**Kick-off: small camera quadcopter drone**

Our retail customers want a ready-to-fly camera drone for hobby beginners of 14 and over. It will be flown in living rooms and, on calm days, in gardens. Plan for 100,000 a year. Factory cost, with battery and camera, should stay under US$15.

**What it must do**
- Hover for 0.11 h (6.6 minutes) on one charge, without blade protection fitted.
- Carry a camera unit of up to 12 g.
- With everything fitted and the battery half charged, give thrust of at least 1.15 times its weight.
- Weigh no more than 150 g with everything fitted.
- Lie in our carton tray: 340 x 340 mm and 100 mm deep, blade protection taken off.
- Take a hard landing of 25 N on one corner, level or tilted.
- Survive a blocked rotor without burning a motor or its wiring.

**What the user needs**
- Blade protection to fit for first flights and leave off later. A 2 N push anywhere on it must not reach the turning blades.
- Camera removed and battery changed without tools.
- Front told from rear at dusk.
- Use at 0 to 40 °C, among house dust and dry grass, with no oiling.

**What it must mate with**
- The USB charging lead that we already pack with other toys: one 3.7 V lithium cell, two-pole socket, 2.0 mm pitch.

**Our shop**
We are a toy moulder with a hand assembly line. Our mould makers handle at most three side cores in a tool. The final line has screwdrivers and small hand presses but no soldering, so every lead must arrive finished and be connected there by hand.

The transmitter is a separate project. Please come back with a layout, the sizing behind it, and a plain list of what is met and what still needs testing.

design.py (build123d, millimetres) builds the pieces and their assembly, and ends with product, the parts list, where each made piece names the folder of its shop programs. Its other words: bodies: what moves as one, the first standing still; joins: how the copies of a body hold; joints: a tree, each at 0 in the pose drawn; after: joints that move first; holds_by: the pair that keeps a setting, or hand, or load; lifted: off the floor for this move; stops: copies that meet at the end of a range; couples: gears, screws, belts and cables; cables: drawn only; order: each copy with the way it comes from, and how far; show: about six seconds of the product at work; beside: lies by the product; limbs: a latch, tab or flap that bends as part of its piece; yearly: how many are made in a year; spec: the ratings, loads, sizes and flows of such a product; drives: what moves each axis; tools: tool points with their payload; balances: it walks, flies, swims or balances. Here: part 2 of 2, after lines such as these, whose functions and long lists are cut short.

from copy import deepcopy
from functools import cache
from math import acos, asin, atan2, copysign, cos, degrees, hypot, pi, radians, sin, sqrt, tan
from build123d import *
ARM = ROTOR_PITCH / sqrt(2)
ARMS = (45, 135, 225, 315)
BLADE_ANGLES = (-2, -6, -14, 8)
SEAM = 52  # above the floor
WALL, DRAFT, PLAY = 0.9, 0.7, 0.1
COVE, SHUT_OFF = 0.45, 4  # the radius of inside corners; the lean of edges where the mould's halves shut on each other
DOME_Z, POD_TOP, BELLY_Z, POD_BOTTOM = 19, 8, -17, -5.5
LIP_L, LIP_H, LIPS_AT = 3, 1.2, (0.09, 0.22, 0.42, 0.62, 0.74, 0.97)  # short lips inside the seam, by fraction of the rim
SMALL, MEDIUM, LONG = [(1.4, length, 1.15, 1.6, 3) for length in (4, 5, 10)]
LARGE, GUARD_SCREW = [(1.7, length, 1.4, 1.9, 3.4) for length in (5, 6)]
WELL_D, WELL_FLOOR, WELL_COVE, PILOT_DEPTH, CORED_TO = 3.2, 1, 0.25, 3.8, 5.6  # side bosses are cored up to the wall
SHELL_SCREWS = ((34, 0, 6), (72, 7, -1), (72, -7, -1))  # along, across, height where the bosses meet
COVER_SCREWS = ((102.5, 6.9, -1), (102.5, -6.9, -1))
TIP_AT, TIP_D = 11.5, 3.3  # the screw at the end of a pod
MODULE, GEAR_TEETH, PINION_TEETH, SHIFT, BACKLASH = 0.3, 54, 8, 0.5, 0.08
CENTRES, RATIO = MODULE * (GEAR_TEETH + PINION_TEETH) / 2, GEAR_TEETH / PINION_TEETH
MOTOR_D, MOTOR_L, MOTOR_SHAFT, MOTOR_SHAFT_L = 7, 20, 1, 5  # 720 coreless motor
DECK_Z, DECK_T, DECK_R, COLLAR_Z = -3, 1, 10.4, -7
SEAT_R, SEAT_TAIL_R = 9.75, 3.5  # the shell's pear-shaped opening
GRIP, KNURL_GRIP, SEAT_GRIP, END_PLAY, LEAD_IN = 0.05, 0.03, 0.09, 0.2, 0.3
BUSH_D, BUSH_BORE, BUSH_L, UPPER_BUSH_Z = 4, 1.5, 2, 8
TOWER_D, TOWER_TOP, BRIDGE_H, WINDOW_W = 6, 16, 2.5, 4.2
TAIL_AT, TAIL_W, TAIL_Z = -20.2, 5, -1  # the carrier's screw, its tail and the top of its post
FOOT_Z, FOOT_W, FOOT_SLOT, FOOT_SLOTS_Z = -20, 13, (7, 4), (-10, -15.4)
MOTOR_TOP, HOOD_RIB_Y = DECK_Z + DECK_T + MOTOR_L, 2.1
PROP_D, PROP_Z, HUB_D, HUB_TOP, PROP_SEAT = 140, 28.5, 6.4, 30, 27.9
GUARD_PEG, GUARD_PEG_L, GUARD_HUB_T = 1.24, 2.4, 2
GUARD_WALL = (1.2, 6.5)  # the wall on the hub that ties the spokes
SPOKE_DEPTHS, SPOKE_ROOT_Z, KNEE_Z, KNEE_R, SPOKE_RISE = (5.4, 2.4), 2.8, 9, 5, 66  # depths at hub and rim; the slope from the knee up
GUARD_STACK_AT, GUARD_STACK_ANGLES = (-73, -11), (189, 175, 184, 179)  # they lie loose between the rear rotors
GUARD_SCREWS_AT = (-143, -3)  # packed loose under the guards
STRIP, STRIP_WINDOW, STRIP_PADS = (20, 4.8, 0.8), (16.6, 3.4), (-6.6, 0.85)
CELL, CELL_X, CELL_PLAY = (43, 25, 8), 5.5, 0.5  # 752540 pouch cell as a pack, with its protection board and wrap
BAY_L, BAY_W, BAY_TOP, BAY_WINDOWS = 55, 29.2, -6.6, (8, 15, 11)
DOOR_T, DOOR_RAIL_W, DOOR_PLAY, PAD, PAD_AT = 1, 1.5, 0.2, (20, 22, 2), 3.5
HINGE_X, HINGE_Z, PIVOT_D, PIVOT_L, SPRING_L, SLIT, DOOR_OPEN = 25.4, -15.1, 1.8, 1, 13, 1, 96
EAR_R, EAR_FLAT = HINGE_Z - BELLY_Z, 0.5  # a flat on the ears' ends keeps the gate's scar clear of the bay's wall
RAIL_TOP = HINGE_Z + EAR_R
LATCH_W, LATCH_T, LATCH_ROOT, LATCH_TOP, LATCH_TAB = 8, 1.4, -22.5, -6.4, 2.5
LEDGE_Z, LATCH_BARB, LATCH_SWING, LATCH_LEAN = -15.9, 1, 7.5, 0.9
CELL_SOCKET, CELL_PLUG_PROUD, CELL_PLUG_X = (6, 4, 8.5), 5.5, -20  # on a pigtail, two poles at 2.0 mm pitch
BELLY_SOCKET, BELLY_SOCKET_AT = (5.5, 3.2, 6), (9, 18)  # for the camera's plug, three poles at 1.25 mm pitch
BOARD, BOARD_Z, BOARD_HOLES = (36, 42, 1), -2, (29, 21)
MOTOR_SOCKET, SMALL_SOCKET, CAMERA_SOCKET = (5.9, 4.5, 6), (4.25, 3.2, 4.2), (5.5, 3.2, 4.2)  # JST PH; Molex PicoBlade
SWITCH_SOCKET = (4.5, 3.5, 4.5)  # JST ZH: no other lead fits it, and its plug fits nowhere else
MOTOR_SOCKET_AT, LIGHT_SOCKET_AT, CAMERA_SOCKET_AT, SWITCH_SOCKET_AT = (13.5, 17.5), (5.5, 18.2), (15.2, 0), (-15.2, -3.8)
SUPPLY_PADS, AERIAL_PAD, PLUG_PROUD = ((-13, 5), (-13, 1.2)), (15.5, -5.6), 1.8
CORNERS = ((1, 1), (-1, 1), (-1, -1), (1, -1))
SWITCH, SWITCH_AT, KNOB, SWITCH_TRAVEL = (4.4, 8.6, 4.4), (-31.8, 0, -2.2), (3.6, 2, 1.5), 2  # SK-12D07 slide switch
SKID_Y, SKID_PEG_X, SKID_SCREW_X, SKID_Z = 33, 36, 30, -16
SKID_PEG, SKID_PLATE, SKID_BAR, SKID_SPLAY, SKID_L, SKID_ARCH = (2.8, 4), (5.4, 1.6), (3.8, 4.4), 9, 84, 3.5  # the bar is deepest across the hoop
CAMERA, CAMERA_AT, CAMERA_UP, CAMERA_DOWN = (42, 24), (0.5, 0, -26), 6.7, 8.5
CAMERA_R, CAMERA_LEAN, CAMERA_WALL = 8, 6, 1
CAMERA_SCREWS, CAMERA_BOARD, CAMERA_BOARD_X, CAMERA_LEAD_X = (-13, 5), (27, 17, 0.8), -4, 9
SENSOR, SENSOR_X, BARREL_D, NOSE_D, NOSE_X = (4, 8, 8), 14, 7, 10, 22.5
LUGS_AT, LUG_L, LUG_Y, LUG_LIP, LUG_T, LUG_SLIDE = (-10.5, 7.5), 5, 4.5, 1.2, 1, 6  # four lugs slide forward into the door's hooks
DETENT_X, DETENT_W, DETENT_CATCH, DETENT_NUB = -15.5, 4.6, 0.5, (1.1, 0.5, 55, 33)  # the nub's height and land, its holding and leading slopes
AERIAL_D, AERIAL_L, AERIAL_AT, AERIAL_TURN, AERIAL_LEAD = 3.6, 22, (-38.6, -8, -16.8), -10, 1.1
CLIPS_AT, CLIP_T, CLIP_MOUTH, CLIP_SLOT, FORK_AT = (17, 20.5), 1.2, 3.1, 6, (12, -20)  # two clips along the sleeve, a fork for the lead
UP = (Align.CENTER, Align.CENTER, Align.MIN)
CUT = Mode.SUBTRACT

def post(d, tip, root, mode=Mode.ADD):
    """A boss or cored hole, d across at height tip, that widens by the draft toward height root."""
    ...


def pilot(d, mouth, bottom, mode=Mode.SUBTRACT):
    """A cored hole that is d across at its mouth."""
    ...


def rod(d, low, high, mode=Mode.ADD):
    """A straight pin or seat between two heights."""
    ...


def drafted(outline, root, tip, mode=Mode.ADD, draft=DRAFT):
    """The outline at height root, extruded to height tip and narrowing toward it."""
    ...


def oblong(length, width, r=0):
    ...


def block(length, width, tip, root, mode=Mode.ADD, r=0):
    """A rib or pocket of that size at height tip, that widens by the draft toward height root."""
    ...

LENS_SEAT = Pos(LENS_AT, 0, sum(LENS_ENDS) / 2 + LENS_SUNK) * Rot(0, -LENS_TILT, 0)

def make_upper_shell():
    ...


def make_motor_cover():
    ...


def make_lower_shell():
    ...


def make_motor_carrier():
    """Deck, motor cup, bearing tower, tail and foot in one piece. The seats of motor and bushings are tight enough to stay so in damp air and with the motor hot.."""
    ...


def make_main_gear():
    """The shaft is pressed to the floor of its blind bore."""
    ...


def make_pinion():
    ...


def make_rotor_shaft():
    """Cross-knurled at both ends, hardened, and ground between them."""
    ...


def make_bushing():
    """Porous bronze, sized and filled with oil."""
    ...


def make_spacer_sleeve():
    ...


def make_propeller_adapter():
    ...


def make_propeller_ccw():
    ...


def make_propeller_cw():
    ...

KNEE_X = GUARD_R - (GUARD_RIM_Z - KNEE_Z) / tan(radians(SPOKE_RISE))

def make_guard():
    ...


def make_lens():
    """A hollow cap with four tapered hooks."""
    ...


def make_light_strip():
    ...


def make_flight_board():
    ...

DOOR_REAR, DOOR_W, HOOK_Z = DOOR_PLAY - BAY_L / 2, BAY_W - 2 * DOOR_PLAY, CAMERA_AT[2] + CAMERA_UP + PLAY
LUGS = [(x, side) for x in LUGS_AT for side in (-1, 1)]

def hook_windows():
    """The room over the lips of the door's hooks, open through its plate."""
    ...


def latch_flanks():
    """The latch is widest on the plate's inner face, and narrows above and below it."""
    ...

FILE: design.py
def make_battery_door():
    """A plate between two rails, with a hairpin latch behind and the camera's mount below. Slits free the front ends of the rails as springs for the ramped pivots.."""
    inside, detent = BELLY_Z + DOOR_T, CAMERA_AT[0] + DETENT_X
    tall, land, holding, leading = DETENT_NUB
    ribs = [CAMERA_AT[0] + x + LUG_L / 2 for x in LUGS_AT]
    nub = detent - DETENT_CATCH / tan(radians(holding))
    tongue_tip = nub - land - tall / tan(radians(leading))
    with BuildPart() as door:
        with BuildSketch(Plane.XY.offset(BELLY_Z)) as plate:
            with Locations((DOOR_REAR, 0)):
                Rectangle(HINGE_X - DOOR_REAR, DOOR_W, align=(Align.MIN, Align.CENTER))
            fillet(plate.vertices().group_by(Axis.X)[0], 0.5)
            with Locations((LATCH_ROOT - LATCH_T, 0)):
                Rectangle(10, LATCH_W + 2 * SLIT, align=(Align.MAX, Align.CENTER), mode=CUT)
            with Locations((ribs[0], 0)):  # the tongue of the camera's detent
                Rectangle(ribs[0] - tongue_tip + SLIT, DETENT_W + 2 * SLIT, align=(Align.MAX, Align.CENTER), mode=CUT)
                Rectangle(ribs[0] - tongue_tip, DETENT_W, align=(Align.MAX, Align.CENTER))
        extrude(amount=DOOR_T)
        with BuildSketch(Plane.XZ):
            Polygon((tongue_tip, BELLY_Z), (nub - land, BELLY_Z - tall), (nub, BELLY_Z - tall), (nub + tall / tan(radians(holding)), BELLY_Z), align=None)
        extrude(amount=DETENT_W / 2, both=True)
        with BuildSketch(Plane.XY.offset(BELLY_Z)):  # two cross ribs stiffen the plate and stop the camera's lugs
            with Locations(*[(x, 0) for x in ribs]):
                Rectangle(DOOR_T, DOOR_W - DOOR_RAIL_W, align=(Align.MIN, Align.CENTER))
            with Locations(*[(CAMERA_AT[0] + x, side * (LUG_Y + PLAY + (LUG_LIP + LUG_T) / 2)) for x, side in LUGS]):
                Rectangle(LUG_L, LUG_LIP + LUG_T)
        extrude(amount=HOOK_Z - BELLY_Z)
        add(hook_windows(), mode=CUT)
        with BuildPart(mode=Mode.PRIVATE) as rail:
            with BuildSketch(Plane.XZ.offset(-DOOR_W / 2)):
                with Locations((HINGE_X, HINGE_Z)):
                    Circle(EAR_R)
                    Rectangle(HINGE_X - LATCH_ROOT + LATCH_T, 2 * EAR_R, align=(Align.MAX, Align.CENTER))
                with Locations((HINGE_X + EAR_R, HINGE_Z)):
                    Rectangle(2 * EAR_FLAT, 2 * EAR_R, mode=CUT)
            extrude(amount=DOOR_RAIL_W)
            with BuildSketch(Plane.XZ.offset(-DOOR_W / 2)):
                with Locations((HINGE_X, HINGE_Z)):
                    Circle(PIVOT_D / 2)
            extrude(amount=-PIVOT_L)
            ramp = Plane((0, DOOR_W / 2 + PIVOT_L, HINGE_Z), z_dir=(0, 1, 1))
            with BuildSketch(ramp):
                with Locations(ramp.to_local_coords(Vector(HINGE_X, DOOR_W / 2 + PIVOT_L, HINGE_Z))):
                    Circle(1.5 * PIVOT_D / 2)
            extrude(amount=PIVOT_L, mode=CUT)
            mirror(about=Plane.XZ)
        add(rail.part)
        with Locations((LATCH_ROOT - LATCH_T / 2, 0, inside)):  # ties the latch's root to the rails
            Box(LATCH_T, DOOR_W - DOOR_RAIL_W, RAIL_TOP - inside, align=UP)
        tray = door.edges().filter_by_position(Axis.Z, inside, (inside + RAIL_TOP) / 2)
        walls = [e for e in tray if abs(e.center().X - LATCH_ROOT) < 0.01 or abs(abs(e.center().Y) - DOOR_W / 2 + DOOR_RAIL_W) < 0.01 and e.center().X < 2]
        behind = [e for e in tray.filter_by(Axis.Y) if abs(e.center().X - LATCH_ROOT + LATCH_T) < 0.01 and abs(e.center().Y) > LATCH_W / 2]
        under = [e for e in door.edges().filter_by(Axis.Y) if any((e.center() - Vector(x + DOOR_T, 0, BELLY_Z)).length < 0.01 for x in ribs)]
        fillet(walls + behind + under, COVE)
        with BuildSketch(Plane.XY.offset(BELLY_Z)):
            with Locations((HINGE_X, 0)), GridLocations(0, DOOR_W - 2 * DOOR_RAIL_W - SLIT, 1, 2):
                SlotOverall(2 * SPRING_L, SLIT)
        extrude(amount=2 * DOOR_T, mode=CUT)
        with BuildPart():
            with BuildSketch(Plane.XZ) as latch:
                out, knee, tab, catch = DOOR_REAR, DOOR_REAR + LATCH_LEAN, BELLY_Z - LATCH_TAB, LEDGE_Z + 2 * PLAY
                Polygon((LATCH_ROOT, inside), (LATCH_ROOT, RAIL_TOP), (LATCH_ROOT - 0.1, LATCH_TOP), (knee, LATCH_TOP), (out, RAIL_TOP), (out - LATCH_BARB, HINGE_Z), (out - LATCH_BARB, catch), (out, catch),
                        (out + 0.1, tab), (out + LATCH_T, tab), (out + LATCH_T + 0.1, RAIL_TOP), (knee + LATCH_T, LATCH_TOP - LATCH_T), (LATCH_ROOT - LATCH_T - 0.2, LATCH_TOP - LATCH_T),
                        (LATCH_ROOT - LATCH_T, inside), align=None)
                fillet(latch.vertices().group_by(Axis.Y)[-2], COVE - PLAY / 2)
                fillet(latch.vertices().group_by(Axis.Y)[-1], LATCH_T)
            extrude(amount=LATCH_W, both=True)
            add(latch_flanks(), mode=Mode.INTERSECT)
    return door.part


def make_battery_pad():
    with BuildPart() as pad:
        extrude(oblong(*PAD[:2], 1), PAD[2])
    return pad.part


def camera_body(depth, inset):
    """Half of the camera's case: above its seam for a positive depth, else below."""
    way = 1 if depth > 0 else -1
    with BuildPart() as body:
        drafted(oblong(CAMERA[0] - 2 * inset, CAMERA[1] - 2 * inset, CAMERA_R - inset), 0, depth - way * inset, draft=CAMERA_LEAN)
        fillet(body.faces().sort_by(Axis.Z)[-(way > 0)].edges(), abs(depth) - 2.5 - inset)
    return body.part


def camera_half(depth):
    """The shell with its half of the nose and of the cradle for the lens block."""
    way = 1 if depth > 0 else -1
    with BuildPart() as room:
        add(camera_body(depth, CAMERA_WALL))
        with Locations((SENSOR_X, 0)):
            block(SENSOR[0] + 2 * CAMERA_WALL + 2 * PLAY, CAMERA_WALL, way * 2, depth, CUT)
            block(CAMERA_WALL, SENSOR[1] + 2 * CAMERA_WALL, way * 1, depth, CUT)
        if way < 0:  # under the lips
            with GridLocations(2 * LIP_L + 2, CAMERA[1] - 2 * CAMERA_WALL, 2, 2):
                block(LIP_L + 0.4, 2 * CAMERA_WALL + 0.8, 0, depth, CUT)
    with BuildPart() as nose:
        with BuildSketch(Plane.YZ.offset(CAMERA[0] / 2 - 0.8)):
            Circle(NOSE_D / 2)
        extrude(amount=NOSE_X - CAMERA[0] / 2 + 0.8)
        chamfer(nose.faces().sort_by(Axis.X)[-1].edges(), 0.5)
        split(bisect_by=Plane.XY, keep=Keep.TOP if way > 0 else Keep.BOTTOM)
    with BuildPart() as half:
        add([camera_body(depth, 0), nose.part])
        add(room.part, mode=CUT)
    return half.part


def camera_openings():
    """Room for the lens block and its barrel, and the notches in which the halves grip the leads."""
    with BuildPart() as cuts:
        with Locations((SENSOR_X, 0)):
            Box(SENSOR[0] + 2 * PLAY, SENSOR[1], SENSOR[2])
        with BuildSketch(Plane.YZ.offset(SENSOR_X)):
            Circle(BARREL_D / 2 + PLAY / 2)
        extrude(amount=NOSE_X)
        with Locations((CAMERA_LEAD_X, CAMERA[1] / 2)):
            Box(3.6, 4, 0.8)
        with Locations((CAMERA_LEAD_X, -CAMERA[1] / 2)):
            Box(1.8, 4, AERIAL_LEAD - 2 * PLAY)
    return cuts.part


LUG_TOP = BELLY_Z - PLAY - CAMERA_AT[2]


def lug_windows():
    """The room under the lips of the camera's lugs, open through its case. The front ends of the lips have a lead-in."""
    low, high = CAMERA_UP - 2 * CAMERA_WALL, LUG_TOP - LUG_T
    with BuildPart() as windows:
        with BuildSketch(Plane.XZ.offset(-LUG_Y)):
            with Locations(*[(x - LUG_L / 2, 0) for x in LUGS_AT]):
                Polygon((0, low), (LUG_L, low), (LUG_L, high + LEAD_IN), (LUG_L - 2 * LEAD_IN, high), (0, high), align=None)
        extrude(amount=-LUG_LIP)
        mirror(about=Plane.XZ)
    return windows.part


def make_camera_top():
    with BuildPart() as top:
        add(camera_half(CAMERA_UP))
        with Locations(*[(x, 0) for x in CAMERA_SCREWS]):
            post(SMALL[4], CAMERA_BOARD[2] / 2, CAMERA_UP - WALL / 2)
            pilot(SMALL[2], 0, CAMERA_UP - CAMERA_WALL - PLAY)
        with BuildSketch(Plane.XY.offset(CAMERA_UP)):  # the lugs
            with Locations(*[(x, side * (LUG_Y + (LUG_LIP - LUG_T) / 2)) for x, side in LUGS]):
                Rectangle(LUG_L, LUG_LIP + LUG_T)
        extrude(amount=LUG_TOP - CAMERA_UP)
        with Locations((DETENT_X, 0, CAMERA_UP)):  # the door's detent drops behind this bar
            Box(LUG_T, DETENT_W, LUG_TOP + PLAY - DETENT_NUB[0] + DETENT_CATCH - CAMERA_UP, align=(Align.MIN, Align.CENTER, Align.MIN))
        add([camera_openings(), lug_windows()], mode=CUT)
    return top.part


def camera_vents():
    with BuildPart() as vents:
        with BuildSketch(Plane.XY.offset(-2)):
            with Locations((9, 0)), GridLocations(3, 13, 3, 2):
                SlotOverall(4.4, 1.2, rotation=90)
        extrude(amount=-CAMERA_DOWN)
    return vents.part


def make_camera_bottom():
    seat = -CAMERA_BOARD[2] / 2
    with BuildPart() as bottom:
        add(camera_half(-CAMERA_DOWN))
        with GridLocations(2 * LIP_L + 2, CAMERA[1] - 3 * CAMERA_WALL - 0.5, 2, 2):
            block(LIP_L, CAMERA_WALL, LIP_H, 0)
        with Locations(*[(x, 0) for x in CAMERA_SCREWS]):
            post(WELL_D + 2 * CAMERA_WALL, seat, WALL / 2 - CAMERA_DOWN)
            post(WELL_D, seat - CAMERA_WALL, -CAMERA_DOWN, CUT)
            rod(SMALL[3], seat - CAMERA_WALL, 0, CUT)
        add([camera_openings(), camera_vents()], mode=CUT)
    return bottom.part


def make_skid():
    """A hoop of oval bar that leans outward, with a peg and a screw lug on each leg."""
    (wide, thick), (plate_w, plate_t), splay = SKID_BAR, SKID_PLATE, radians(SKID_SPLAY)
    drop = (SEAM + SKID_Z - plate_t / 2 - hypot(wide * cos(splay), thick * sin(splay)) / 2) / cos(splay)
    leaning = Plane((0, 0, -plate_t / 2), x_dir=(1, 0, 0), z_dir=(0, -cos(splay), -sin(splay)))
    half = [(SKID_PEG_X, 0), (SKID_PEG_X, -6), (SKID_L / 2, -drop), (20, -drop), (9, SKID_ARCH - drop)]
    with BuildPart() as skid:
        with BuildLine(leaning) as path:
            FilletPolyline(*half, *[(-x, y) for x, y in half[::-1]], radius=7)
        with BuildSketch(Plane(path.wire() @ 0, x_dir=(1, 0, 0), z_dir=path.wire() % 0)):
            Ellipse(wide / 2, thick / 2)
        sweep(path=path.wire())
        with BuildSketch():
            with GridLocations(SKID_PEG_X + SKID_SCREW_X, 0, 2, 1):
                SlotCenterToCenter(SKID_PEG_X - SKID_SCREW_X, plate_w)
            with GridLocations(2 * SKID_SCREW_X, 0, 2, 1):
                Circle(LARGE[3] / 2, mode=CUT)
        extrude(amount=-plate_t)
        with GridLocations(2 * SKID_PEG_X, 0, 2, 1):
            rod(SKID_PEG[0] - PLAY, 0, SKID_PEG[1])
        chamfer(skid.edges().group_by(Axis.Z)[-1], 0.3)
    return skid.part


# Bought parts


def make_screw(size):
    """Pan-head tapping screw with a cross recess."""
    d, length = size[:2]
    with BuildPart() as screw:
        rod(1.9 * d, 0, 0.83 * d)
        fillet(screw.edges().sort_by(Axis.Z)[-1], 0.35 * d)
        rod(d, 0.8 * d - length, 0)
        with Locations((0, 0, -length)):
            Cone(0.1 * d, d / 2, 0.8 * d, align=UP)
        with Locations((0, 0, 0.83 * d)), PolarLocations(0, 2, 0, 180):
            Box(d, 0.22 * d, 0.8 * d, mode=CUT)
    return screw.part


def make_motor():
    with BuildPart() as can:
        rod(MOTOR_D, 0, MOTOR_L)
        chamfer(can.edges().filter_by(GeomType.CIRCLE), 0.3)
        rod(2.6, -0.6, 0)
        rod(MOTOR_SHAFT + 0.06, -0.6, MOTOR_L - 2, CUT)
    return can.part


def make_motor_shaft():
    with BuildPart() as shaft:
        rod(MOTOR_SHAFT, -MOTOR_SHAFT_L, MOTOR_L - 2.1)
        chamfer(shaft.faces().sort_by(Axis.Z)[0].edges(), LEAD_IN / 2)
    return shaft.part


def make_battery():
    with BuildPart() as cell:
        Box(*CELL)
        fillet(cell.edges().filter_by(Axis.X), 2)
    return cell.part


def make_socket(size):
    """Open at the top, with a slot for the plug's key."""
    length, width, tall = size
    with BuildPart() as socket:
        Box(*size, align=UP)
        with Locations((0, 0, 1.5)):
            Box(length - 1, width - 1, tall, align=UP, mode=CUT)
            Box(0.9, width, tall, align=(Align.CENTER, Align.MIN, Align.MIN), mode=CUT)
    return socket.part


def make_plug(size, proud=PLUG_PROUD, collar=0.4):
    """In its socket's coordinates."""
    length, width, tall = size
    with BuildPart() as plug:
        with Locations((0, 0, 1.5)):
            Box(length - 1 + GRIP, width - 1 + GRIP, tall - 1.5, align=UP)
            Box(0.8, width / 2, tall - 1.5, align=(Align.CENTER, Align.MIN, Align.MIN))
        with Locations((0, 0, tall)):
            Box(length - 1 + collar, width - 1 + collar, proud, align=UP)
    return plug.part


def make_switch():
    with BuildPart() as body:
        Box(*SWITCH)
        with Locations((0.6 - SWITCH[0] / 2, 0)):
            Box(1.2, KNOB[1] + SWITCH_TRAVEL, KNOB[2] + PLAY, mode=CUT)
        with Locations((SWITCH[0] / 2 + 1, 0)), GridLocations(0, 2, 1, 3):
            Box(2, 0.6, 0.3)
    return body.part


def make_switch_knob():
    with BuildPart() as knob:
        with Locations((1.1 - SWITCH[0] / 2, -SWITCH_TRAVEL / 2)):
            Box(KNOB[0] + 1.1, *KNOB[1:], align=(Align.MAX, Align.CENTER, Align.CENTER))
    return knob.part


def make_camera_board():
    with BuildPart() as board:
        with Locations((CAMERA_BOARD_X, 0)):
            Box(*CAMERA_BOARD)
            Box(9, 9, 2.8)  # video processor above, WiFi chip below
        with Locations(*[(x, 0) for x in CAMERA_SCREWS]):
            rod(SMALL[3], -1, 1, CUT)
    return board.part


def make_camera_lens():
    with BuildPart() as lens:
        with Locations((SENSOR_X, 0)):
            Box(*SENSOR)
        with BuildSketch(Plane.YZ.offset(SENSOR_X)):
            Circle(BARREL_D / 2)
        extrude(amount=NOSE_X + 0.5 - SENSOR_X)
        with Locations(Plane.YZ.offset(NOSE_X)):
            Cone(1.2, 2.8, 1, mode=CUT)
    return lens.part


def make_camera_aerial():
    with BuildPart() as sleeve:
        rod(AERIAL_D, 0, AERIAL_L)
        chamfer(sleeve.edges().filter_by(GeomType.CIRCLE), 0.8)
    return sleeve.part


# Places
BODY, FLIP = Pos(0, 0, SEAM), Rot(180, 0, 0)
ON_ARM = [BODY * Rot(0, 0, angle) for angle in ARMS]
PODS = [arm * Pos(ARM, 0, 0) for arm in ON_ARM]
MOTORS = [pod * Pos(-CENTRES, 0, DECK_Z + DECK_T) for pod in PODS]
HUBS = [pod * Rot(0, 0, blade - angle) for pod, blade, angle in zip(PODS, BLADE_ANGLES, ARMS)]
LENSES = [arm * LENS_SEAT for arm in ON_ARM]
STRIPS = [lens * Pos(0, 0, WALL + STRIP[2]) * FLIP for lens in LENSES]
SKIDS = [BODY * Rot(0, 0, angle) * Pos(0, SKID_Y, SKID_Z) for angle in (0, 180)]
ON_BOARD, IN_CAMERA = BODY * Pos(0, 0, BOARD_Z + BOARD[2]), BODY * Pos(CAMERA_AT)
MOTOR_PLUGS, LIGHT_PLUGS = [[ON_BOARD * Pos(x * at[0], y * at[1]) for x, y in CORNERS] for at in (MOTOR_SOCKET_AT, LIGHT_SOCKET_AT)]
MOTOR_TURNS, LIGHT_TURNS = [90 + 90 * x for x, _ in CORNERS], [90 + 90 * y for _, y in CORNERS]  # so that pole 1 is plus on every plug
MOTOR_KEYED, LIGHT_KEYED = [[place * Rot(0, 0, turn) for place, turn in zip(*pair)] for pair in ((MOTOR_PLUGS, MOTOR_TURNS), (LIGHT_PLUGS, LIGHT_TURNS))]
CAMERA_PLUG, SWITCH_PLUG = [ON_BOARD * Pos(*at) * Rot(0, 0, 90) for at in (CAMERA_SOCKET_AT, SWITCH_SOCKET_AT)]
CELL_PLUG_END = (CELL_SOCKET[2] + CELL_PLUG_PROUD) / 2
CELL_PLUG = BODY * Plane((CELL_PLUG_X, CELL_PLUG_END, BELLY_Z + DOOR_T + CELL_SOCKET[0] / 2), x_dir=(0, 0, 1), z_dir=(0, -1, 0)).location  # the mated pair lies on the door, behind the cell
BELLY_PLUG = BODY * Pos(*BELLY_SOCKET_AT, BELLY_Z + BELLY_SOCKET[2]) * FLIP
AERIAL = BODY * Pos(AERIAL_AT) * Rot(0, 0, AERIAL_TURN) * Rot(-90, 0, 0)
GUARD_TILT = degrees(atan2(KNEE_Z - SPOKE_DEPTHS[1] / 2 - PLAY + GUARD_PEG_L, KNEE_X))  # the lowest guard stands on its pegs and its middle knee
GUARD_STACK = Pos(*GUARD_STACK_AT, GUARD_PEG_L) * Rot(0, 0, GUARD_STACK_ANGLES[0]) * Rot(0, GUARD_TILT, 0)

if __name__ == "__main__":
    cover, carrier, gear, pinion, shaft = make_motor_cover(), make_motor_carrier(), make_main_gear(), make_pinion(), make_rotor_shaft()
    bushing, sleeve, adapter, ccw, cw = make_bushing(), make_spacer_sleeve(), make_propeller_adapter(), make_propeller_ccw(), make_propeller_cw()
    lens, strip, skid, guard, motor, motor_shaft = make_lens(), make_light_strip(), make_skid(), make_guard(), make_motor(), make_motor_shaft()
    small, medium, long, large, guard_screw = [make_screw(size) for size in (SMALL, MEDIUM, LONG, LARGE, GUARD_SCREW)]
    motor_socket, motor_plug, small_socket, small_plug = [make(size) for size in (MOTOR_SOCKET, SMALL_SOCKET) for make in (make_socket, make_plug)]
    camera_plug = make_plug(CAMERA_SOCKET)
    assembly = Compound(children=[
        BODY * make_lower_shell(),  # Lower shell-1
        BODY * make_upper_shell(),  # Upper shell-1
        *[pod * cover for pod in PODS],  # Motor cover
        *[pod * carrier for pod in PODS],  # Motor carrier
        *[pod * Pos(0, 0, z) * bushing for pod in PODS for z in (DECK_Z, UPPER_BUSH_Z)],  # Bushing
        *[place * motor for place in MOTORS[0::2]],  # Motor A
        *[place * motor for place in MOTORS[1::2]],  # Motor B
        *[place * motor_shaft for place in MOTORS[0::2]],  # Motor A shaft
        *[place * motor_shaft for place in MOTORS[1::2]],  # Motor B shaft
        *[pod * Pos(-CENTRES, 0) * pinion for pod in PODS],  # Pinion
        *[pod * Rot(0, 0, 180 / GEAR_TEETH) * gear for pod in PODS],  # Main gear
        *[pod * shaft for pod in PODS],  # Rotor shaft
        *[pod * sleeve for pod in PODS],  # Spacer sleeve
        *[hub * adapter for hub in HUBS],  # Propeller adapter
        *[hub * cw for hub in HUBS[0::2]],  # Propeller CW
        *[hub * ccw for hub in HUBS[1::2]],  # Propeller CCW
        *[hub * Pos(0, 0, PROP_SEAT) * large for hub in HUBS],  # Propeller screw
        *[pod * Pos(TAIL_AT, 0, TAIL_Z + WELL_FLOOR) * small for pod in PODS],  # Carrier screw
        *[arm * Pos(x, y, z - WELL_FLOOR) * FLIP * small for arm in ON_ARM for x, y, z in SHELL_SCREWS],  # Shell screw
        *[arm * Pos(x, y, z - WELL_FLOOR) * FLIP * small for arm in ON_ARM for x, y, z in COVER_SCREWS],  # Cover screw
        *[pod * Pos(TIP_AT, 0, COLLAR_Z) * FLIP * long for pod in PODS],  # Tip screw
        *[place * lens for place in LENSES[0::3]],  # Front lens
        *[place * lens for place in LENSES[1:3]],  # Rear lens
        *[place * strip for place in STRIPS],  # Light strip
        BODY * Pos(0, 0, BOARD_Z) * make_flight_board(),  # Flight board-1
        *[ON_BOARD * Pos(x * BOARD_HOLES[0] / 2, y * BOARD_HOLES[1] / 2) * small for x, y in CORNERS],  # Board screw
        *[place * motor_socket for place in MOTOR_KEYED],  # Motor socket
        *[place * motor_plug for place in MOTOR_KEYED],  # Motor plug
        *[place * small_socket for place in LIGHT_KEYED],  # Small socket
        *[place * small_plug for place in LIGHT_KEYED],  # Small plug
        SWITCH_PLUG * make_socket(SWITCH_SOCKET),  # Switch socket-1
        SWITCH_PLUG * make_plug(SWITCH_SOCKET),  # Switch plug-1
        CAMERA_PLUG * make_socket(CAMERA_SOCKET),  # Camera socket-1
        BELLY_PLUG * make_socket(BELLY_SOCKET),  # Belly socket-1
        *[place * camera_plug for place in (CAMERA_PLUG, BELLY_PLUG * Pos(0, 0, BELLY_SOCKET[2] - CAMERA_SOCKET[2]))],  # Camera plug
        CELL_PLUG * make_socket(CELL_SOCKET),  # Battery socket-1
        CELL_PLUG * make_plug(CELL_SOCKET, CELL_PLUG_PROUD, 1),  # Battery plug-1
        BODY * Pos(CELL_X, 0, BAY_TOP - CELL[2] / 2) * make_battery(),  # Battery-1
        BODY * Pos(SWITCH_AT) * make_switch(),  # Power switch-1
        BODY * Pos(SWITCH_AT) * make_switch_knob(),  # Switch knob-1
        BODY * make_battery_door(),  # Battery door-1
        BODY * Pos(PAD_AT, 0, BELLY_Z + DOOR_T) * make_battery_pad(),  # Battery pad-1
        IN_CAMERA * make_camera_top(),  # Camera top-1
        IN_CAMERA * make_camera_bottom(),  # Camera bottom-1
        IN_CAMERA * make_camera_board(),  # Camera board-1
        IN_CAMERA * make_camera_lens(),  # Camera lens-1
        AERIAL * make_camera_aerial(),  # Camera aerial-1
        *[IN_CAMERA * Pos(x, 0, -CAMERA_BOARD[2] / 2 - CAMERA_WALL) * FLIP * medium for x in CAMERA_SCREWS],  # Camera screw
        *[place * skid for place in SKIDS],  # Skid
        *[place * Pos(x, 0, -SKID_PLATE[1]) * FLIP * large for place in SKIDS for x in (-SKID_SCREW_X, SKID_SCREW_X)],  # Skid screw
        *[GUARD_STACK * Pos(0, 0, k * GUARD_WALL[1]) * Rot(0, 0, angle - GUARD_STACK_ANGLES[0]) * guard for k, angle in enumerate(GUARD_STACK_ANGLES)],  # Guard
        *[Pos(*GUARD_SCREWS_AT, 0.83 * GUARD_SCREW[0]) * Pos(0, 4 * k) * FLIP * guard_screw for k in range(4)],  # Guard screw
    ])


def copies(name, *numbers):
    return [f"{name}-{n}" for n in numbers]


def lead(d, colour, *stops):
    """A wire through stops of (place, point, direction), each on the frame unless it names a body after them."""
    through = [[(*body, "frame")[0], list((place * Pos(point)).position), list(((place * Pos(way)).position - place.position).normalized())] for place, point, way, *body in stops]
    return {"d": d, "finish": f"{colour} plastic", "through": through}


RISE, FALL, INWARD = (0, 0, 1), (0, 0, -1), (-1, 0, 0)


def arm_leads(k):
    """The motor pair and the light pair of an arm, which pass its screw post on the side of their plugs. Red and white are plus."""
    (sx, sy), arm, motor_top = CORNERS[k], ON_ARM[k], MOTOR_TOP + 0.35
    side = sx * sy
    for pin, motor_colour, light_colour in zip((-1, 1), (("blue", "red"), ("black", "white"))[k % 2], ("yellow", "red")[::side]):
        y, plug_top = -1.3 * side * pin, MOTOR_SOCKET[2] + PLUG_PROUD
        yield lead(0.7, motor_colour, (PODS[k], (-CENTRES - 1, y, motor_top), INWARD), (PODS[k], (-12.4, y, motor_top), INWARD), (PODS[k], (-14.8, y, TOWER_TOP), FALL), (PODS[k], (-14.8, y, 7.5), FALL),
                   (PODS[k], (-19.3, y, 3), INWARD), (arm, (66, y, 3), INWARD), (arm, (36, side * (5.5 - 0.7 * pin), 8), (-1, 0, 0.3)),
                   (MOTOR_PLUGS[k], (sx * (pin + 1.5), sy * 3.5, plug_top + 3.6), (-0.4 * sx, -sy, 0)), (MOTOR_PLUGS[k], (sx * pin, 0, plug_top), FALL))
        y, plug_top = -STRIP_PADS[1] * side * pin, SMALL_SOCKET[2] + PLUG_PROUD
        yield lead(0.6, light_colour, (LENSES[k], (STRIP_PADS[0], y, WALL + STRIP[2]), RISE), (arm, (63, y, -4), INWARD), (arm, (38, side * (8.5 - 0.6 * pin), -1.5), (-1, 0.4 * side, 0.3)),
                   (LIGHT_PLUGS[k], (sx * (0.6 * pin + 1), sy * 3.4, plug_top + 3.2), (-0.4 * sx, -sy, 0)), (LIGHT_PLUGS[k], (sx * 0.6 * pin, 0, plug_top), FALL))


def body_leads():
    """The cell's leads and the pigtail fold up through the bay's roof. The pigtail draws out of the bay, so that the plug is worked in the hand."""
    cell_end, bend = CELL_X - CELL[0] / 2, 5.2
    plug_top, switch_top = CAMERA_SOCKET[2] + PLUG_PROUD, SWITCH_SOCKET[2] + PLUG_PROUD
    for pin, colour, pad in zip((1, -1), ("red", "black"), SUPPLY_PADS):
        x, y, z, r = CELL_PLUG_X, CELL_PLUG_END, BELLY_Z + DOOR_T + CELL_SOCKET[0] / 2 + bend, bend + pin
        yield lead(1.4, colour, (BODY, (cell_end, r - y, BAY_TOP - 2.5), (-1, 0, 1.5)), (BODY, (x, r - y, -2), RISE), (BODY, (x, -y, r - 2), (0, -1, 0)), (BODY, (x, -y - r, -2), FALL),
                   (BODY, (x, -y - r, z), FALL), (BODY, (x, -y, z - r), (0, 1, 0)))
        yield lead(1.4, colour, (BODY, (x, y, z - r), (0, 1, 0)), (BODY, (x, y + r, z), RISE), (BODY, (x, y + r, 7), RISE),
                   (BODY, ((x + pad[0]) / 2, (y + r + pad[1]) / 2, 12.2 - pin), (pad[0] - x, pad[1] - y - r, 0)), (BODY, (*pad, 7), FALL), (ON_BOARD, (*pad, 0), FALL))
        yield lead(0.6, colour, (BODY * Pos(SWITCH_AT), (SWITCH[0] / 2 + 2, pin + 1, 0), (1, 0, 0)), (BODY, (-22.5, 0.8 * pin - 0.8, 3), RISE), (SWITCH_PLUG, (0.75 * pin, 3.5, switch_top + 3.4), (0, -1, 0)), (SWITCH_PLUG, (0.75 * pin, 0, switch_top), FALL))
    for pin, colour in zip((-1, 0, 1), ("yellow", "black", "red")):  # trigger, ground and supply: from the camera to the belly, and from there to the board
        x, y = BELLY_SOCKET_AT[0] + 1.25 * pin, BELLY_SOCKET_AT[1]
        yield lead(0.8, colour, (IN_CAMERA, (CAMERA_LEAD_X + pin - 1, CAMERA_BOARD[1] / 2, 0), (0.2, 1, 0), "door"), (IN_CAMERA, (CAMERA_LEAD_X + pin, CAMERA[1] / 2 + 1, 0), (0, 1, 0), "door"),
                   (BODY, (x + 1, y + 4, -36), (0, 1, 0)), (BODY, (x, y + 9, -30), RISE), (BODY, (x, y, BELLY_Z - PLUG_PROUD), RISE))
        yield lead(0.8, colour, (BODY, (x, y, BELLY_Z + BELLY_SOCKET[2]), RISE), (BODY, (BELLY_SOCKET_AT[0] + 6.5, y - pin, -6.5), (1, 0, 0)),
                   (BODY, (22.5, 11 - pin, -0.5), (0, -0.7, 1)), (CAMERA_PLUG, (1 - 1.25 * pin, -3.8, plug_top + 3.6), (-0.4, 1, 0)), (CAMERA_PLUG, (-1.25 * pin, 0, plug_top), FALL))
    yield lead(0.3, "black", (IN_CAMERA, (CAMERA_BOARD_X + CAMERA_BOARD[0] / 2, 0, 0), (1, 0, 0), "door"), (IN_CAMERA, (SENSOR_X - SENSOR[0] / 2, 0, 0), (1, 0, 0), "door"))
    arm, fork = ON_ARM[2], (*FORK_AT, BELLY_Z - AERIAL_LEAD / 2 - PLAY)  # the aerial's lead has slack for the door before the fork, and lies close round the arm behind it
    yield lead(AERIAL_LEAD, "black", (IN_CAMERA, (CAMERA_LEAD_X, -CAMERA_BOARD[1] / 2, 0), (0, -1, 0), "door"), (IN_CAMERA, (CAMERA_LEAD_X, -CAMERA[1] / 2 - 1, 0), (0, -1, 0), "door"),
               (BODY, (17, -19, -28), (1, -0.2, 0)), (BODY, (23, -20, -23), RISE), (BODY, fork, INWARD), (BODY, (-8, -31, -17.4), (-1, -0.9, 0.2)), (BODY, (-18, -40, -11.5), (-1, -1, 1)),
               (arm, (51.5, 15, 0), (0.15, -0.1, 1)), (arm, (53, 9.5, 11.3), (0, -1, 0.8)), (arm, (53, 0, 14), (0, -1, 0)), (arm, (51, -10, 11.8), (-0.3, -1, -0.8)), (arm, (46, -16.2, 2), (-0.6, -0.35, -1)),
               (BODY, (-40.2, -15.5, -10), (0.1, 0.7, -1)), (AERIAL, (0, 0, 0), RISE))
    yield lead(0.6, "grey", (ON_BOARD, (*AERIAL_PAD, 0), RISE), (ON_BOARD, (9, -7, 9), INWARD), (ON_BOARD, (-8, -8, 10), INWARD))


def put(*names, way=RISE, travel=30):
    return {"put": list(names), "from": list(way), "travel": travel}


def normal(place):
    return Plane(place).z_dir


ARM_NUMBERS = (1, 2, 3, 4)
MOTOR_CANS, MOTOR_SHAFTS = [[f"Motor {kind}{part}-{n}" for n in (1, 2) for kind in "AB"] for part in ("", " shaft")]
PROPELLERS = [f"Propeller {hand}-{n}" for n in (1, 2) for hand in ("CW", "CCW")]
LENS_COPIES = ["Front lens-1", "Rear lens-1", "Rear lens-2", "Front lens-2"]
ROTORS = ["front left", "rear left", "rear right", "front right"]
SOCKETS = [*copies("Motor socket", *ARM_NUMBERS), *copies("Small socket", *ARM_NUMBERS), "Switch socket-1", "Camera socket-1"]
PLUGS = [name.replace("socket", "plug") for name in SOCKETS]
GUARDS, GUARD_SCREWS = copies("Guard", *ARM_NUMBERS), copies("Guard screw", *ARM_NUMBERS)


def drive_unit(k):
    """Built up on the bench. The motor is pressed home first, and the gear then slides into mesh without force."""
    n = k + 1
    return [{"group": f"shaft {n}", "steps": [put(f"Main gear-{n}"), put(f"Rotor shaft-{n}", travel=8)]},
            {"group": f"motor {n}", "steps": [put(MOTOR_CANS[k], MOTOR_SHAFTS[k]), put(f"Pinion-{n}", way=FALL, travel=8)]},
            {"group": f"drive {n}", "steps": [put(f"Motor carrier-{n}"), put(f"Bushing-{2 * n - 1}", way=FALL), put(f"Bushing-{2 * n}"), put(f"@motor {n}"),
                                              put(f"@shaft {n}", way=FALL, travel=45), put(f"Spacer sleeve-{n}"), put(f"Propeller adapter-{n}")]}]


WHITE, SHELL_WHITE = "#f4f4f2 plastic", "#f1f2f8 plastic"
# Seen from its shaft, motor A turns clockwise and motor B the other way; the rotor of A turns clockwise seen from above.
MOTOR = "720 coreless brushed DC motor 3.7 V 2 A, 16,000 rpm/V, 0.6 ohm, 7 x 20, shaft end knurled, {} leads"
SLIDE_SWITCH, CAMERA_UNIT = "slide switch SK-12D07 0.5 A", "WiFi camera {}, 640 x 480, 3.7 V 0.25 A"
# A motor gives 0.85 mN m continuously and 1.0 at 1.8 A; the gears are 6.75 to 1 and 90% efficient. The blades take that peak at 5,200 rpm and lift 197 g in all.
# The winding reaches it down to 4.0 V, with 0.08 ohm in cell and plug and 0.06 in each driver and lead. Half charged, the cell gives 184 g, of which the arms shade 8%.
# The craft hovers at 4,300 rpm and 4.1 mN m, or at 4,400 rpm and 4.4 mN m with its guards on.
ROTOR_RPM, ROTOR_RATED, ROTOR_PEAK = 5200, 0.0051, 0.006

product = {
    "name": "Camera quadcopter",
    "yearly": 100000,
    "balances": True,
    "pieces": {
        "Lower shell": {"folder": "lower_shell", "material": "ABS", "finish": SHELL_WHITE},
        "Upper shell": {"folder": "upper_shell", "material": "ABS", "finish": SHELL_WHITE},
        "Motor cover": {"folder": "motor_cover", "material": "ABS", "finish": SHELL_WHITE},
        "Motor carrier": {"folder": "motor_carrier", "material": "PA6", "finish": SHELL_WHITE},
        "Bushing": {"folder": "bushing", "material": "sintered bronze", "finish": "bronze"},
        "Pinion": {"folder": "pinion", "material": "PA6", "finish": WHITE},
        "Main gear": {"folder": "main_gear", "material": "acetal (POM)", "finish": WHITE},
        "Rotor shaft": {"folder": "rotor_shaft", "material": "stainless steel 420", "finish": "stainless steel"},
        "Spacer sleeve": {"folder": "spacer_sleeve", "material": "stainless steel 304", "finish": "stainless steel"},
        "Propeller adapter": {"folder": "propeller_adapter", "material": "acetal (POM)", "finish": WHITE},
        "Propeller CW": {"folder": "propeller_cw", "material": "PP", "finish": WHITE},
        "Propeller CCW": {"folder": "propeller_ccw", "material": "PP", "finish": WHITE},
        "Guard": {"folder": "guard", "material": "PP", "finish": "#f5f2df plastic"},

        "Skid": {"folder": "skid", "material": "PP", "finish": WHITE},
        "Front lens": {"folder": "lens", "material": "PC", "finish": "#f0703a plastic"},
        "Rear lens": {"folder": "lens", "material": "PC", "finish": "#2fb58a plastic"},
        "Light strip": {"folder": "light_strip", "material": "FR4", "finish": WHITE},
        "Flight board": {"folder": "flight_board", "material": "FR4", "finish": "#1f7a3a plastic"},
        "Battery door": {"folder": "battery_door", "material": "ABS", "finish": SHELL_WHITE},
        "Battery pad": {"folder": "battery_pad", "material": "foam", "finish": "black foam"},
        "Camera top": {"folder": "camera_top", "material": "ABS", "finish": SHELL_WHITE},
        "Camera bottom": {"folder": "camera_bottom", "material": "ABS", "finish": SHELL_WHITE},
        **{f"Motor {kind}{part}": {"bought": MOTOR.format(leads), "material": "steel", "finish": "chrome", "grams": grams}
           for kind, leads in (("A", "red and blue"), ("B", "white and black")) for part, grams in (("", 3.3), (" shaft", 0.11))},
        "Battery": {"bought": "LiPo pouch cell 752540, 3.7 V 500 mAh 25C, with protection board, 43 x 25 x 8", "finish": "aluminium", "grams": 14.5},
        "Battery socket": {"bought": "polarised wire socket, 2 solid poles at 2.0 mm, 9 A", "material": "PA6", "finish": WHITE, "grams": 0.15},
        "Battery plug": {"bought": "polarised plug, 2 solid poles at 2.0 mm, 9 A", "material": "PA6", "finish": WHITE, "grams": 0.1},
        "Motor socket": {"bought": "JST B2B-PH-K socket, 2 A", "material": "PA6", "finish": WHITE, "grams": 0.12},
        "Motor plug": {"bought": "JST PHR-2 plug, 2 A", "material": "PA6", "finish": WHITE, "grams": 0.1},
        "Small socket": {"bought": "Molex PicoBlade 53047-0210 socket, 1 A", "material": "PA6", "finish": WHITE, "grams": 0.05},
        "Small plug": {"bought": "Molex PicoBlade 51021-0200 plug, 1 A", "material": "PA6", "finish": WHITE, "grams": 0.04},
        "Switch socket": {"bought": "JST B2B-ZR socket, 1 A", "material": "PA6", "finish": WHITE, "grams": 0.07},
        "Switch plug": {"bought": "JST ZHR-2 plug, 1 A", "material": "PA6", "finish": WHITE, "grams": 0.05},
        "Camera socket": {"bought": "Molex PicoBlade 53047-0310 socket, 1 A", "material": "PA6", "finish": WHITE, "grams": 0.07},
        "Camera plug": {"bought": "Molex PicoBlade 51021-0300 plug, 1 A", "material": "PA6", "finish": WHITE, "grams": 0.05},
        "Belly socket": {"bought": "wire socket, 3 poles at 1.25 mm, 1 A", "material": "PA6", "finish": WHITE, "grams": 0.08},
        "Power switch": {"bought": SLIDE_SWITCH, "material": "steel", "finish": "zinc steel", "grams": 0.35},
        "Switch knob": {"bought": SLIDE_SWITCH, "material": "PA6", "finish": "black plastic", "grams": 0.03},
        "Camera board": {"bought": CAMERA_UNIT.format("board"), "material": "FR4", "finish": "black plastic", "grams": 2},
        "Camera lens": {"bought": "VGA lens and sensor block on a flat cable", "material": "PC", "finish": "black plastic", "grams": 0.8},
        "Camera aerial": {"bought": "2.4 GHz sleeve aerial", "material": "PVC", "finish": "black rubber", "grams": 0.5},
        **{f"{name} screw": {"bought": "TAPPING {}x{}".format(*size)} for name, size in (
            ("Shell", SMALL), ("Cover", SMALL), ("Carrier", SMALL), ("Board", SMALL), ("Tip", LONG), ("Propeller", LARGE), ("Skid", LARGE), ("Camera", MEDIUM), ("Guard", GUARD_SCREW))},
    },
    "bodies": {
        "frame": ["Lower shell-1"],
        # A spacer sleeve lies loose on its shaft and need not turn with it
        **{f"{name} rotor": [PROPELLERS[k], *(f"{piece}-{k + 1}" for piece in ("Main gear", "Rotor shaft", "Spacer sleeve", "Propeller adapter", "Propeller screw"))] for k, name in enumerate(ROTORS)},
        **{f"{name} motor": [MOTOR_SHAFTS[k], f"Pinion-{k + 1}"] for k, name in enumerate(ROTORS)},
        "door": ["Battery door-1", "Battery pad-1", "Camera top-1", "Camera bottom-1", "Camera board-1", "Camera lens-1", *copies("Camera screw", 1, 2)],
        "knob": ["Switch knob-1"],
    },
    "joins": [
        *[join for k, n in enumerate(ARM_NUMBERS) for join in (
            [f"Bushing-{2 * n - 1}", f"Motor carrier-{n}", "press"], [f"Bushing-{2 * n}", f"Motor carrier-{n}", "press"], [MOTOR_CANS[k], f"Motor carrier-{n}", "press"],
            [f"Pinion-{n}", MOTOR_SHAFTS[k], "press"], [f"Main gear-{n}", f"Rotor shaft-{n}", "press"], [f"Propeller adapter-{n}", f"Rotor shaft-{n}", "press"],
            [LENS_COPIES[k], "Lower shell-1", "snap"], [f"Light strip-{n}", "Lower shell-1", "glue"])],
        *[[socket, "Flight board-1", "solder"] for socket in SOCKETS],
        *[[plug, socket, "press"] for plug, socket in zip(PLUGS, SOCKETS)],
        ["Battery plug-1", "Battery socket-1", "press"], ["Camera plug-2", "Belly socket-1", "press"],  # plugs hold by their contacts and ramps, and pull out by hand
        ["Belly socket-1", "Lower shell-1", "glue"], ["Battery pad-1", "Battery door-1", "glue"],
        ["Battery door-1", "Lower shell-1", "snap"],  # its pivots, on which it then turns
        ["Camera top-1", "Battery door-1", "snap"], ["Camera aerial-1", "Lower shell-1", "snap"],
        *[[upper, lower, "rests"] for lower, upper in zip(GUARDS, GUARDS[1:])],
    ],
    "joints": [
        *[{"name": f"{name} {body}", "type": "hinge", "on": "frame", "moves": f"{name} {body}", "at": list(places[k].position), "axis": [0, 0, 1]}
          for body, places in (("rotor", PODS), ("motor", MOTORS)) for k, name in enumerate(ROTORS)],
        {"name": "door", "type": "hinge", "on": "frame", "moves": "door", "at": [HINGE_X, 0, SEAM + HINGE_Z], "axis": [0, -1, 0], "range": [0, DOOR_OPEN],
         "after": {"latch": LATCH_SWING}, "holds_by": ["Battery door-1", "Lower shell-1"], "lifted": True},
        {"name": "power", "type": "slide", "on": "frame", "moves": "knob", "at": list((BODY * Pos(SWITCH_AT)).position), "axis": [0, 1, 0], "range": [0, SWITCH_TRAVEL], "holds_by": ["Switch knob-1", "Power switch-1"]},
    ],
    "limbs": [{"name": "latch", "of": "Battery door-1", "box": [[DOOR_REAR - 2, -LATCH_W / 2 - 0.2, BELLY_Z - LATCH_TAB - 1], [DOOR_REAR + 2 * LATCH_T, LATCH_W / 2 + 0.2, LATCH_TOP - LATCH_T - PLAY]],
               "at": [DOOR_REAR + LATCH_LEAN + LATCH_T / 2, 0, SEAM + LATCH_TOP - LATCH_T], "axis": [0, -1, 0], "range": [0, LATCH_SWING]}],
    "stops": [{"joint": "door", "at": 0, "between": ["Battery door-1", "Lower shell-1"]}, {"joint": "door", "at": DOOR_OPEN, "between": ["Battery door-1", "Lower shell-1"]},
              *[{"joint": "power", "at": at, "between": ["Switch knob-1", "Power switch-1"]} for at in (0, SWITCH_TRAVEL)]],
    "couples": [{"follows": f"{name} motor", "drive": f"{name} rotor", "ratio": -RATIO, "between": [f"Pinion-{k + 1}", f"Main gear-{k + 1}"]} for k, name in enumerate(ROTORS)],
    # The rotors' load is the air's drag, not weight; speed is in degrees a second.
    "drives": [{"joint": f"{name} rotor", "by": [MOTOR_CANS[k], MOTOR_SHAFTS[k]], "rated": ROTOR_RATED, "peak": ROTOR_PEAK, "speed": ROTOR_RPM * 360 / 60, "brake": False} for k, name in enumerate(ROTORS)],
    # Rails:
    #   VBAT, 3.7 V from the cell through its protection board, plug (9 A) and 22 AWG leads, 4.4 A in hover and 8.4 A at most.
    #   VSW, 3.7 V from VBAT through the power switch (J10, a series of its own), 0.4 A: the regulator, the lights and the camera.
    #   +3V0, 3.0 V from regulator U4, 40 mA: controller U1, six-axis sensor U2, 2.4 GHz receiver U3 with its wire aerial, current amplifiers U5 to U8.
    # Loads:
    #   Motors: VBAT to MOSFETs Q1 to Q4 (5 A) with freewheel diodes, by the pairs on J1 to J4 (2 A). Unchecked, a stalled motor would take 5.7 A from a full cell:
    #   U1 reads each one's shunt (R16 to R19) through its amplifier (U5 to U8) in every pulse, holds it to 2 A, and cuts a motor that stays at that limit on under half duty for 0.3 s.
    #   Light strips, 25 mA each: VSW to MOSFET Q5, by the pairs on J5 to J8.
    #   Camera, 0.25 A: VSW, ground and a trigger from U1, by the three wires from J9 to the socket in the belly.
    # There are no brakes or encoders. The switch is the stop: off, it takes the controller's supply, and resistors hold the four gates low.
    "cables": [*[cable for k in range(4) for cable in arm_leads(k)], *body_leads()],
    "order": [
        *[step for k in range(4) for step in drive_unit(k)],
        {"group": "board", "steps": [put("Flight board-1"), put(*SOCKETS)]},
        {"group": "camera", "steps": [put("Camera bottom-1"), put("Camera board-1", "Camera lens-1"), put("Camera top-1"), put(*copies("Camera screw", 1, 2), way=FALL)]},
        {"group": "door", "steps": [put("Battery door-1"), put("Battery pad-1")]},
        {"group": "cell plug", "steps": [put("Battery socket-1"), put("Battery plug-1", way=normal(CELL_PLUG))]},
        put("Lower shell-1"),
        *[put(name, way=-normal(place)) for name, place in zip(LENS_COPIES, LENSES)],
        *[put(f"Light strip-{n}", way=normal(place)) for n, place in zip(ARM_NUMBERS, LENSES)],
        put("Belly socket-1"), put("Power switch-1", "Switch knob-1"),
        *[put(f"@drive {n}") for n in ARM_NUMBERS], put(*copies("Carrier screw", *ARM_NUMBERS)),
        put("@board"), put(*copies("Board screw", *ARM_NUMBERS)), put(*PLUGS),
        put("Upper shell-1"), put(*copies("Shell screw", *range(1, 13)), way=FALL),
        put(*copies("Motor cover", *ARM_NUMBERS)), put(*copies("Cover screw", *range(1, 9)), *copies("Tip screw", *ARM_NUMBERS), way=FALL),
        put(*PROPELLERS), put(*copies("Propeller screw", *ARM_NUMBERS)),
        put("Battery-1", way=FALL), put("@cell plug", way=FALL), put("@door", way=FALL),  # the door is snapped in first, and the cell goes in with it open
        {"put": ["@camera"], "path": [[-LUG_SLIDE, 0, 0], [0, 0, -30]]},
        put("Camera plug-2", "Camera aerial-1", way=FALL),  # both come on the camera's leads
        put(*copies("Skid", 1, 2), way=FALL), put(*copies("Skid screw", *ARM_NUMBERS), way=FALL),
        put(*GUARD_SCREWS), *[put(name) for name in GUARDS],
    ],
    "beside": GUARDS + GUARD_SCREWS,  # the user fits them
    "tools": [{"on": "Battery door-1", "at": list(IN_CAMERA.position), "payload_kg": 0.012}],
    "show": [
        {"move": {"power": SWITCH_TRAVEL}, "seconds": 0.5},
        {"light": True, "seconds": 0.5},
        {"move": {f"{name} rotor": 360 * (-1, 1)[k % 2] for k, name in enumerate(ROTORS)}, "seconds": 1.5},
        {"move": {f"{name} rotor": 2880 * (-1, 1)[k % 2] for k, name in enumerate(ROTORS)}, "seconds": 3.5, "steady": True},
    ],
    "spec": {"grams": 115, "volts": 3.7, "watts": 16, "run_hours": 0.11,
             "loads": [{"on": name, "newtons": 25, "way": [0, 0, 1], "at": list(at)} for name, at in (  # a hard landing on one corner of a skid, or tilted on one foot
                 ("Skid-1", (SKID_PEG_X - 2, SKID_Y + (SEAM + SKID_Z) * tan(radians(SKID_SPLAY)), 0)), ("Motor carrier-1", (PODS[0] * Pos(SEAT_R - 0.7, 0, FOOT_Z)).position))]},
}
